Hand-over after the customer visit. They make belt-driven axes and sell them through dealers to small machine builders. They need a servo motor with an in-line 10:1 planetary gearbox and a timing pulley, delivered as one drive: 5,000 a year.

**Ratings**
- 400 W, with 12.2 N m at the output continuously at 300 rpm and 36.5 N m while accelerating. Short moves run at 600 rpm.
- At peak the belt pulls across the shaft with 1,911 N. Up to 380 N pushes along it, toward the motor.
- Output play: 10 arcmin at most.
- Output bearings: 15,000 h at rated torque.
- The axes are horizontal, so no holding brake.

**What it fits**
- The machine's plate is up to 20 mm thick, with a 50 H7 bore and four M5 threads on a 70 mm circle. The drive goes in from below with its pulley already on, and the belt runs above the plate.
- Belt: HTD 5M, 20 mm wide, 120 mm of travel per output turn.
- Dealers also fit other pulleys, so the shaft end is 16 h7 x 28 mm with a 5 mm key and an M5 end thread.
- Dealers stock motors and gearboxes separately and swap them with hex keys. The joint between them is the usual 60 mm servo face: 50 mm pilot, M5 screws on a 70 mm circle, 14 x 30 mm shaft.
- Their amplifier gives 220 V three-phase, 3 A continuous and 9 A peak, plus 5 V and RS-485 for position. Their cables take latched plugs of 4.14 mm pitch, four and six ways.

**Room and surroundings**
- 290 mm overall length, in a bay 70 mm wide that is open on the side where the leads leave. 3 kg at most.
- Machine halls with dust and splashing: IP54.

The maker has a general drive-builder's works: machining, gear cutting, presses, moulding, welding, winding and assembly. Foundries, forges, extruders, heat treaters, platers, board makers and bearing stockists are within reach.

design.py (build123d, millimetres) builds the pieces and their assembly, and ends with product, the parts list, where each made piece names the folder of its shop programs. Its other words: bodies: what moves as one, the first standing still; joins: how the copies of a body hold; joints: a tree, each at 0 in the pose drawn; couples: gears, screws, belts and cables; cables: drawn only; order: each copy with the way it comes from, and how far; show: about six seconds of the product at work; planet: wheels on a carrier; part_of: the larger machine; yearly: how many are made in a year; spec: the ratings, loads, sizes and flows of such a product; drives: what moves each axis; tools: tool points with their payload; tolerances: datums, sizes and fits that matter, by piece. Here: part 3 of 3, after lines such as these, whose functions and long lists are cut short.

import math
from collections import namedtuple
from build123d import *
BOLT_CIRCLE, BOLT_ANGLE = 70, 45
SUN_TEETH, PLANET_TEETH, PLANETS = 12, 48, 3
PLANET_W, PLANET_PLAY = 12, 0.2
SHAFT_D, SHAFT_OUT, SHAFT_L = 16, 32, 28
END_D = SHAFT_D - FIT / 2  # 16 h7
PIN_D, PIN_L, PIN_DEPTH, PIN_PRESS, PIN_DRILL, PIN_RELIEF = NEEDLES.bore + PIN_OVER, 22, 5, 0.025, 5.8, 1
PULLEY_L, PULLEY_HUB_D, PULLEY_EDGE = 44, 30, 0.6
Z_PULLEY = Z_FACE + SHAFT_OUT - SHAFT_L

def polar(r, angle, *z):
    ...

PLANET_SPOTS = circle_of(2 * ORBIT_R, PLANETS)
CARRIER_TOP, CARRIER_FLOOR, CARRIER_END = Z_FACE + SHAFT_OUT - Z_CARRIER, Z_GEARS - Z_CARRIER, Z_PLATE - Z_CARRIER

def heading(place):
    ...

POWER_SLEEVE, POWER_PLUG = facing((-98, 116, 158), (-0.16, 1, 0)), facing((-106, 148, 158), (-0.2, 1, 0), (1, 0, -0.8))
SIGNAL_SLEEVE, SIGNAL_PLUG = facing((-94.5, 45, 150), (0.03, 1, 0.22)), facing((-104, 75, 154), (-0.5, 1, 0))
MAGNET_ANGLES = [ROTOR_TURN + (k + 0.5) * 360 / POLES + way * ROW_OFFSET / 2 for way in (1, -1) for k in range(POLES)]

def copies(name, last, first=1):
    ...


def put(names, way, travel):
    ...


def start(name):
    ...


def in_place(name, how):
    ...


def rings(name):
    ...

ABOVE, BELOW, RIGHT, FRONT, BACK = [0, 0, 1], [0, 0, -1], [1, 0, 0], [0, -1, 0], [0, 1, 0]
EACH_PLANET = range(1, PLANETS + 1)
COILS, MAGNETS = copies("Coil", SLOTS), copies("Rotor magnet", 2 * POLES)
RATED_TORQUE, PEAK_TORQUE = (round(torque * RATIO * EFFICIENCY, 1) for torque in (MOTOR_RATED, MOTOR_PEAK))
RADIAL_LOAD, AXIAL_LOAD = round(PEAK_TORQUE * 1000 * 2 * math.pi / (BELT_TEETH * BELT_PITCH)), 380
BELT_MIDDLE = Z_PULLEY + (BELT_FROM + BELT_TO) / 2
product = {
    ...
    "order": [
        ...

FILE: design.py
        {"group": "rotor", "steps": [start("Motor shaft-1"), put("Balance ring-1", BELOW, 111), put("@core", BELOW, 111), put("Balance ring-2", BELOW, 40),
                                     *[put(name, list(polar(1, angle, 0)), 15) for name, angle in zip(MAGNETS, MAGNET_ANGLES)],
                                     *[in_place(name, "wound") for name in copies("Rotor band", 2)],
                                     put(rings("Front bearing"), ABOVE, 55), put(rings("Rear bearing"), BELOW, 25)]},
        {"group": "rear shield", "steps": [start("Rear shield-1"), put("Wave washer-1", ABOVE, 20), put("Earth washer-1", ABOVE, 20), put("Earth terminal-1", ABOVE, 20),
                                           put("Lock washer-1", ABOVE, 20), put("Earth screw-1", ABOVE, 25)]},
        {"group": "encoder hub", "steps": [start("Encoder hub-1"), put("Encoder magnet-1", BELOW, 10)]},
        {"group": "board", "steps": [start("Encoder board-1"), put("Board socket-1", BELOW, 10)]},
        {"group": "motor", "steps": [start("Motor frame-1"), put("@stator", ABOVE, 101), put("Stator pin-1", RIGHT, 10), put("@rear shield", BELOW, 20), put("@rotor", ABOVE, 126),
                                     put("Front shield-1", ABOVE, 55), put(copies("Tie screw", 4), ABOVE, 121), put("Motor seal-1", ABOVE, 40),
                                     put("@encoder hub", BELOW, 25), put("@board", BELOW, 20), put(copies("Board screw", 3), BELOW, 15), put("Board plug-1", FRONT, 15),
                                     put("Cap gasket-1", BELOW, 25), put("Rear cap-1", BELOW, 30), put(copies("Cap screw", 4), BELOW, 35),
                                     put(copies("Lead bush", 2), FRONT, 20), put(copies("Lead cover", 2), FRONT, 20), put(copies("Cover screw", 4), FRONT, 20)]},
        *[{"group": f"planet {k}", "steps": [start(f"Planet-{k}"), put([f"Needle cup-{k}", f"Needles-{k}"], ABOVE, 15)]} for k in EACH_PLANET],
        {"group": "carrier", "steps": [start("Carrier-1"), put(copies("Planet pin", PLANETS), BELOW, 30),
                                       put(copies("Thrust washer", PLANETS), BELOW, 25), *[put(f"@planet {k}", BELOW, 25) for k in EACH_PLANET],
                                       put(copies("Thrust washer", 2 * PLANETS, PLANETS + 1), BELOW, 15), put("Carrier plate-1", BELOW, 15),
                                       put(copies("Plate screw", PLANETS), BELOW, 25), put(rings("Plate bearing"), BELOW, 15)]},
        {"group": "collar", "steps": [start("Clamp collar-1"), put("Clamp screw-1", RIGHT, 30)]},
        {"group": "input shaft", "steps": [start("Input hub-1"), put("Sun-1", BELOW, 60), put(rings("Input bearing"), BELOW, 25), put("@collar", BELOW, 15), put("Collar pin-1", BACK, 10)]},
        {"group": "input", "steps": [start("Adapter-1"), put("O-ring-2", ABOVE, 15), put("@input shaft", ABOVE, 45), put("Input circlip-1", ABOVE, 40)]},
        {"group": "ring", "steps": [start("Ring gear-1"), put("Ring dowel-1", ABOVE, 10)]},
        {"group": "gearbox", "steps": [start("Output housing-1"), put("O-ring-1", BELOW, 10), put(rings("Main bearing"), BELOW, 30), put("Bore circlip-1", BELOW, 15),
                                       put("@carrier", BELOW, 70), put("Shaft circlip-1", ABOVE, 45), put("Output seal-1", ABOVE, 45), put("@ring", BELOW, 45),
                                       put(copies("Housing screw", 4), ABOVE, 45), put("@input", BELOW, 40), put(copies("Housing screw", 8, 5), BELOW, 45)]},
        {"group": "pulley", "steps": [start("Pulley-1"), put("Pulley flange-1", BELOW, 30), put("Pulley flange-2", ABOVE, 10)]},
        {"group": "power plug", "steps": [start("Power plug-1"), put(copies("Plug contact", 4), list(-Vector(heading(POWER_PLUG))), 25)]},
        {"group": "encoder plug", "steps": [start("Encoder plug-1"), put(copies("Plug contact", 8, 5), list(-Vector(heading(SIGNAL_PLUG))), 25)]},
        start("@motor"), put("@gearbox", ABOVE, 40), put(copies("Motor screw", 4), BELOW, 20), put("Access plug-1", RIGHT, 15),
        put("Key-1", RIGHT, 15), put("@pulley", ABOVE, 35), put("Pulley screw-1", FRONT, 25), put("Pulley screw-2", BACK, 25),
        put("Shrink sleeve-1", list(heading(POWER_SLEEVE)), 25), put("Shrink sleeve-2", list(heading(SIGNAL_SLEEVE)), 25),
        put("@power plug", list(heading(POWER_PLUG)), 15), put("@encoder plug", list(heading(SIGNAL_PLUG)), 15), in_place("Cable tie-1", "tied"),
    ],
    "show": [{"move": {"output": 360}, "seconds": 2.5}, {"move": {"output": 180}, "seconds": 1.5}, {"move": {"output": 270}, "seconds": 0.8}, {"move": {"output": 0}, "seconds": 1.7}],
    "tolerances": {
        "Carrier": {"features": [{"at": [-END_D / 2, 0, CARRIER_TOP - SHAFT_L / 2], "size": [-0.008, 0.01]},  # 16 h7
                                 *[{"at": [x, y, CARRIER_FLOOR + PIN_DEPTH / 2], "size": [-0.008, 0.012]} for x, y in PLANET_SPOTS]]},  # tight on every grade of pin
        "Planet": {"features": [{"at": [0, 0, PLANET_W / 2], "size": [-0.004, 0.005]}]},  # 10 N6
    },
    "spec": {
        "grams": 2900,
        "volts": 220, "watts": 400, "ip": 54,  # the shields' spigots and the stator pin go in with liquid sealant
        "mates": [["Output housing-1", f"PCD {BOLT_CIRCLE}"]],
        "loads": [{"joint": "output", "newton_metres": PEAK_TORQUE},
                  {"on": "Pulley-1", "newtons": RADIAL_LOAD, "way": RIGHT, "at": [0, 0, BELT_MIDDLE]}, {"on": "Pulley-1", "newtons": AXIAL_LOAD, "way": BELOW, "at": [0, 0, Z_PULLEY + PULLEY_L]}],
    },
}
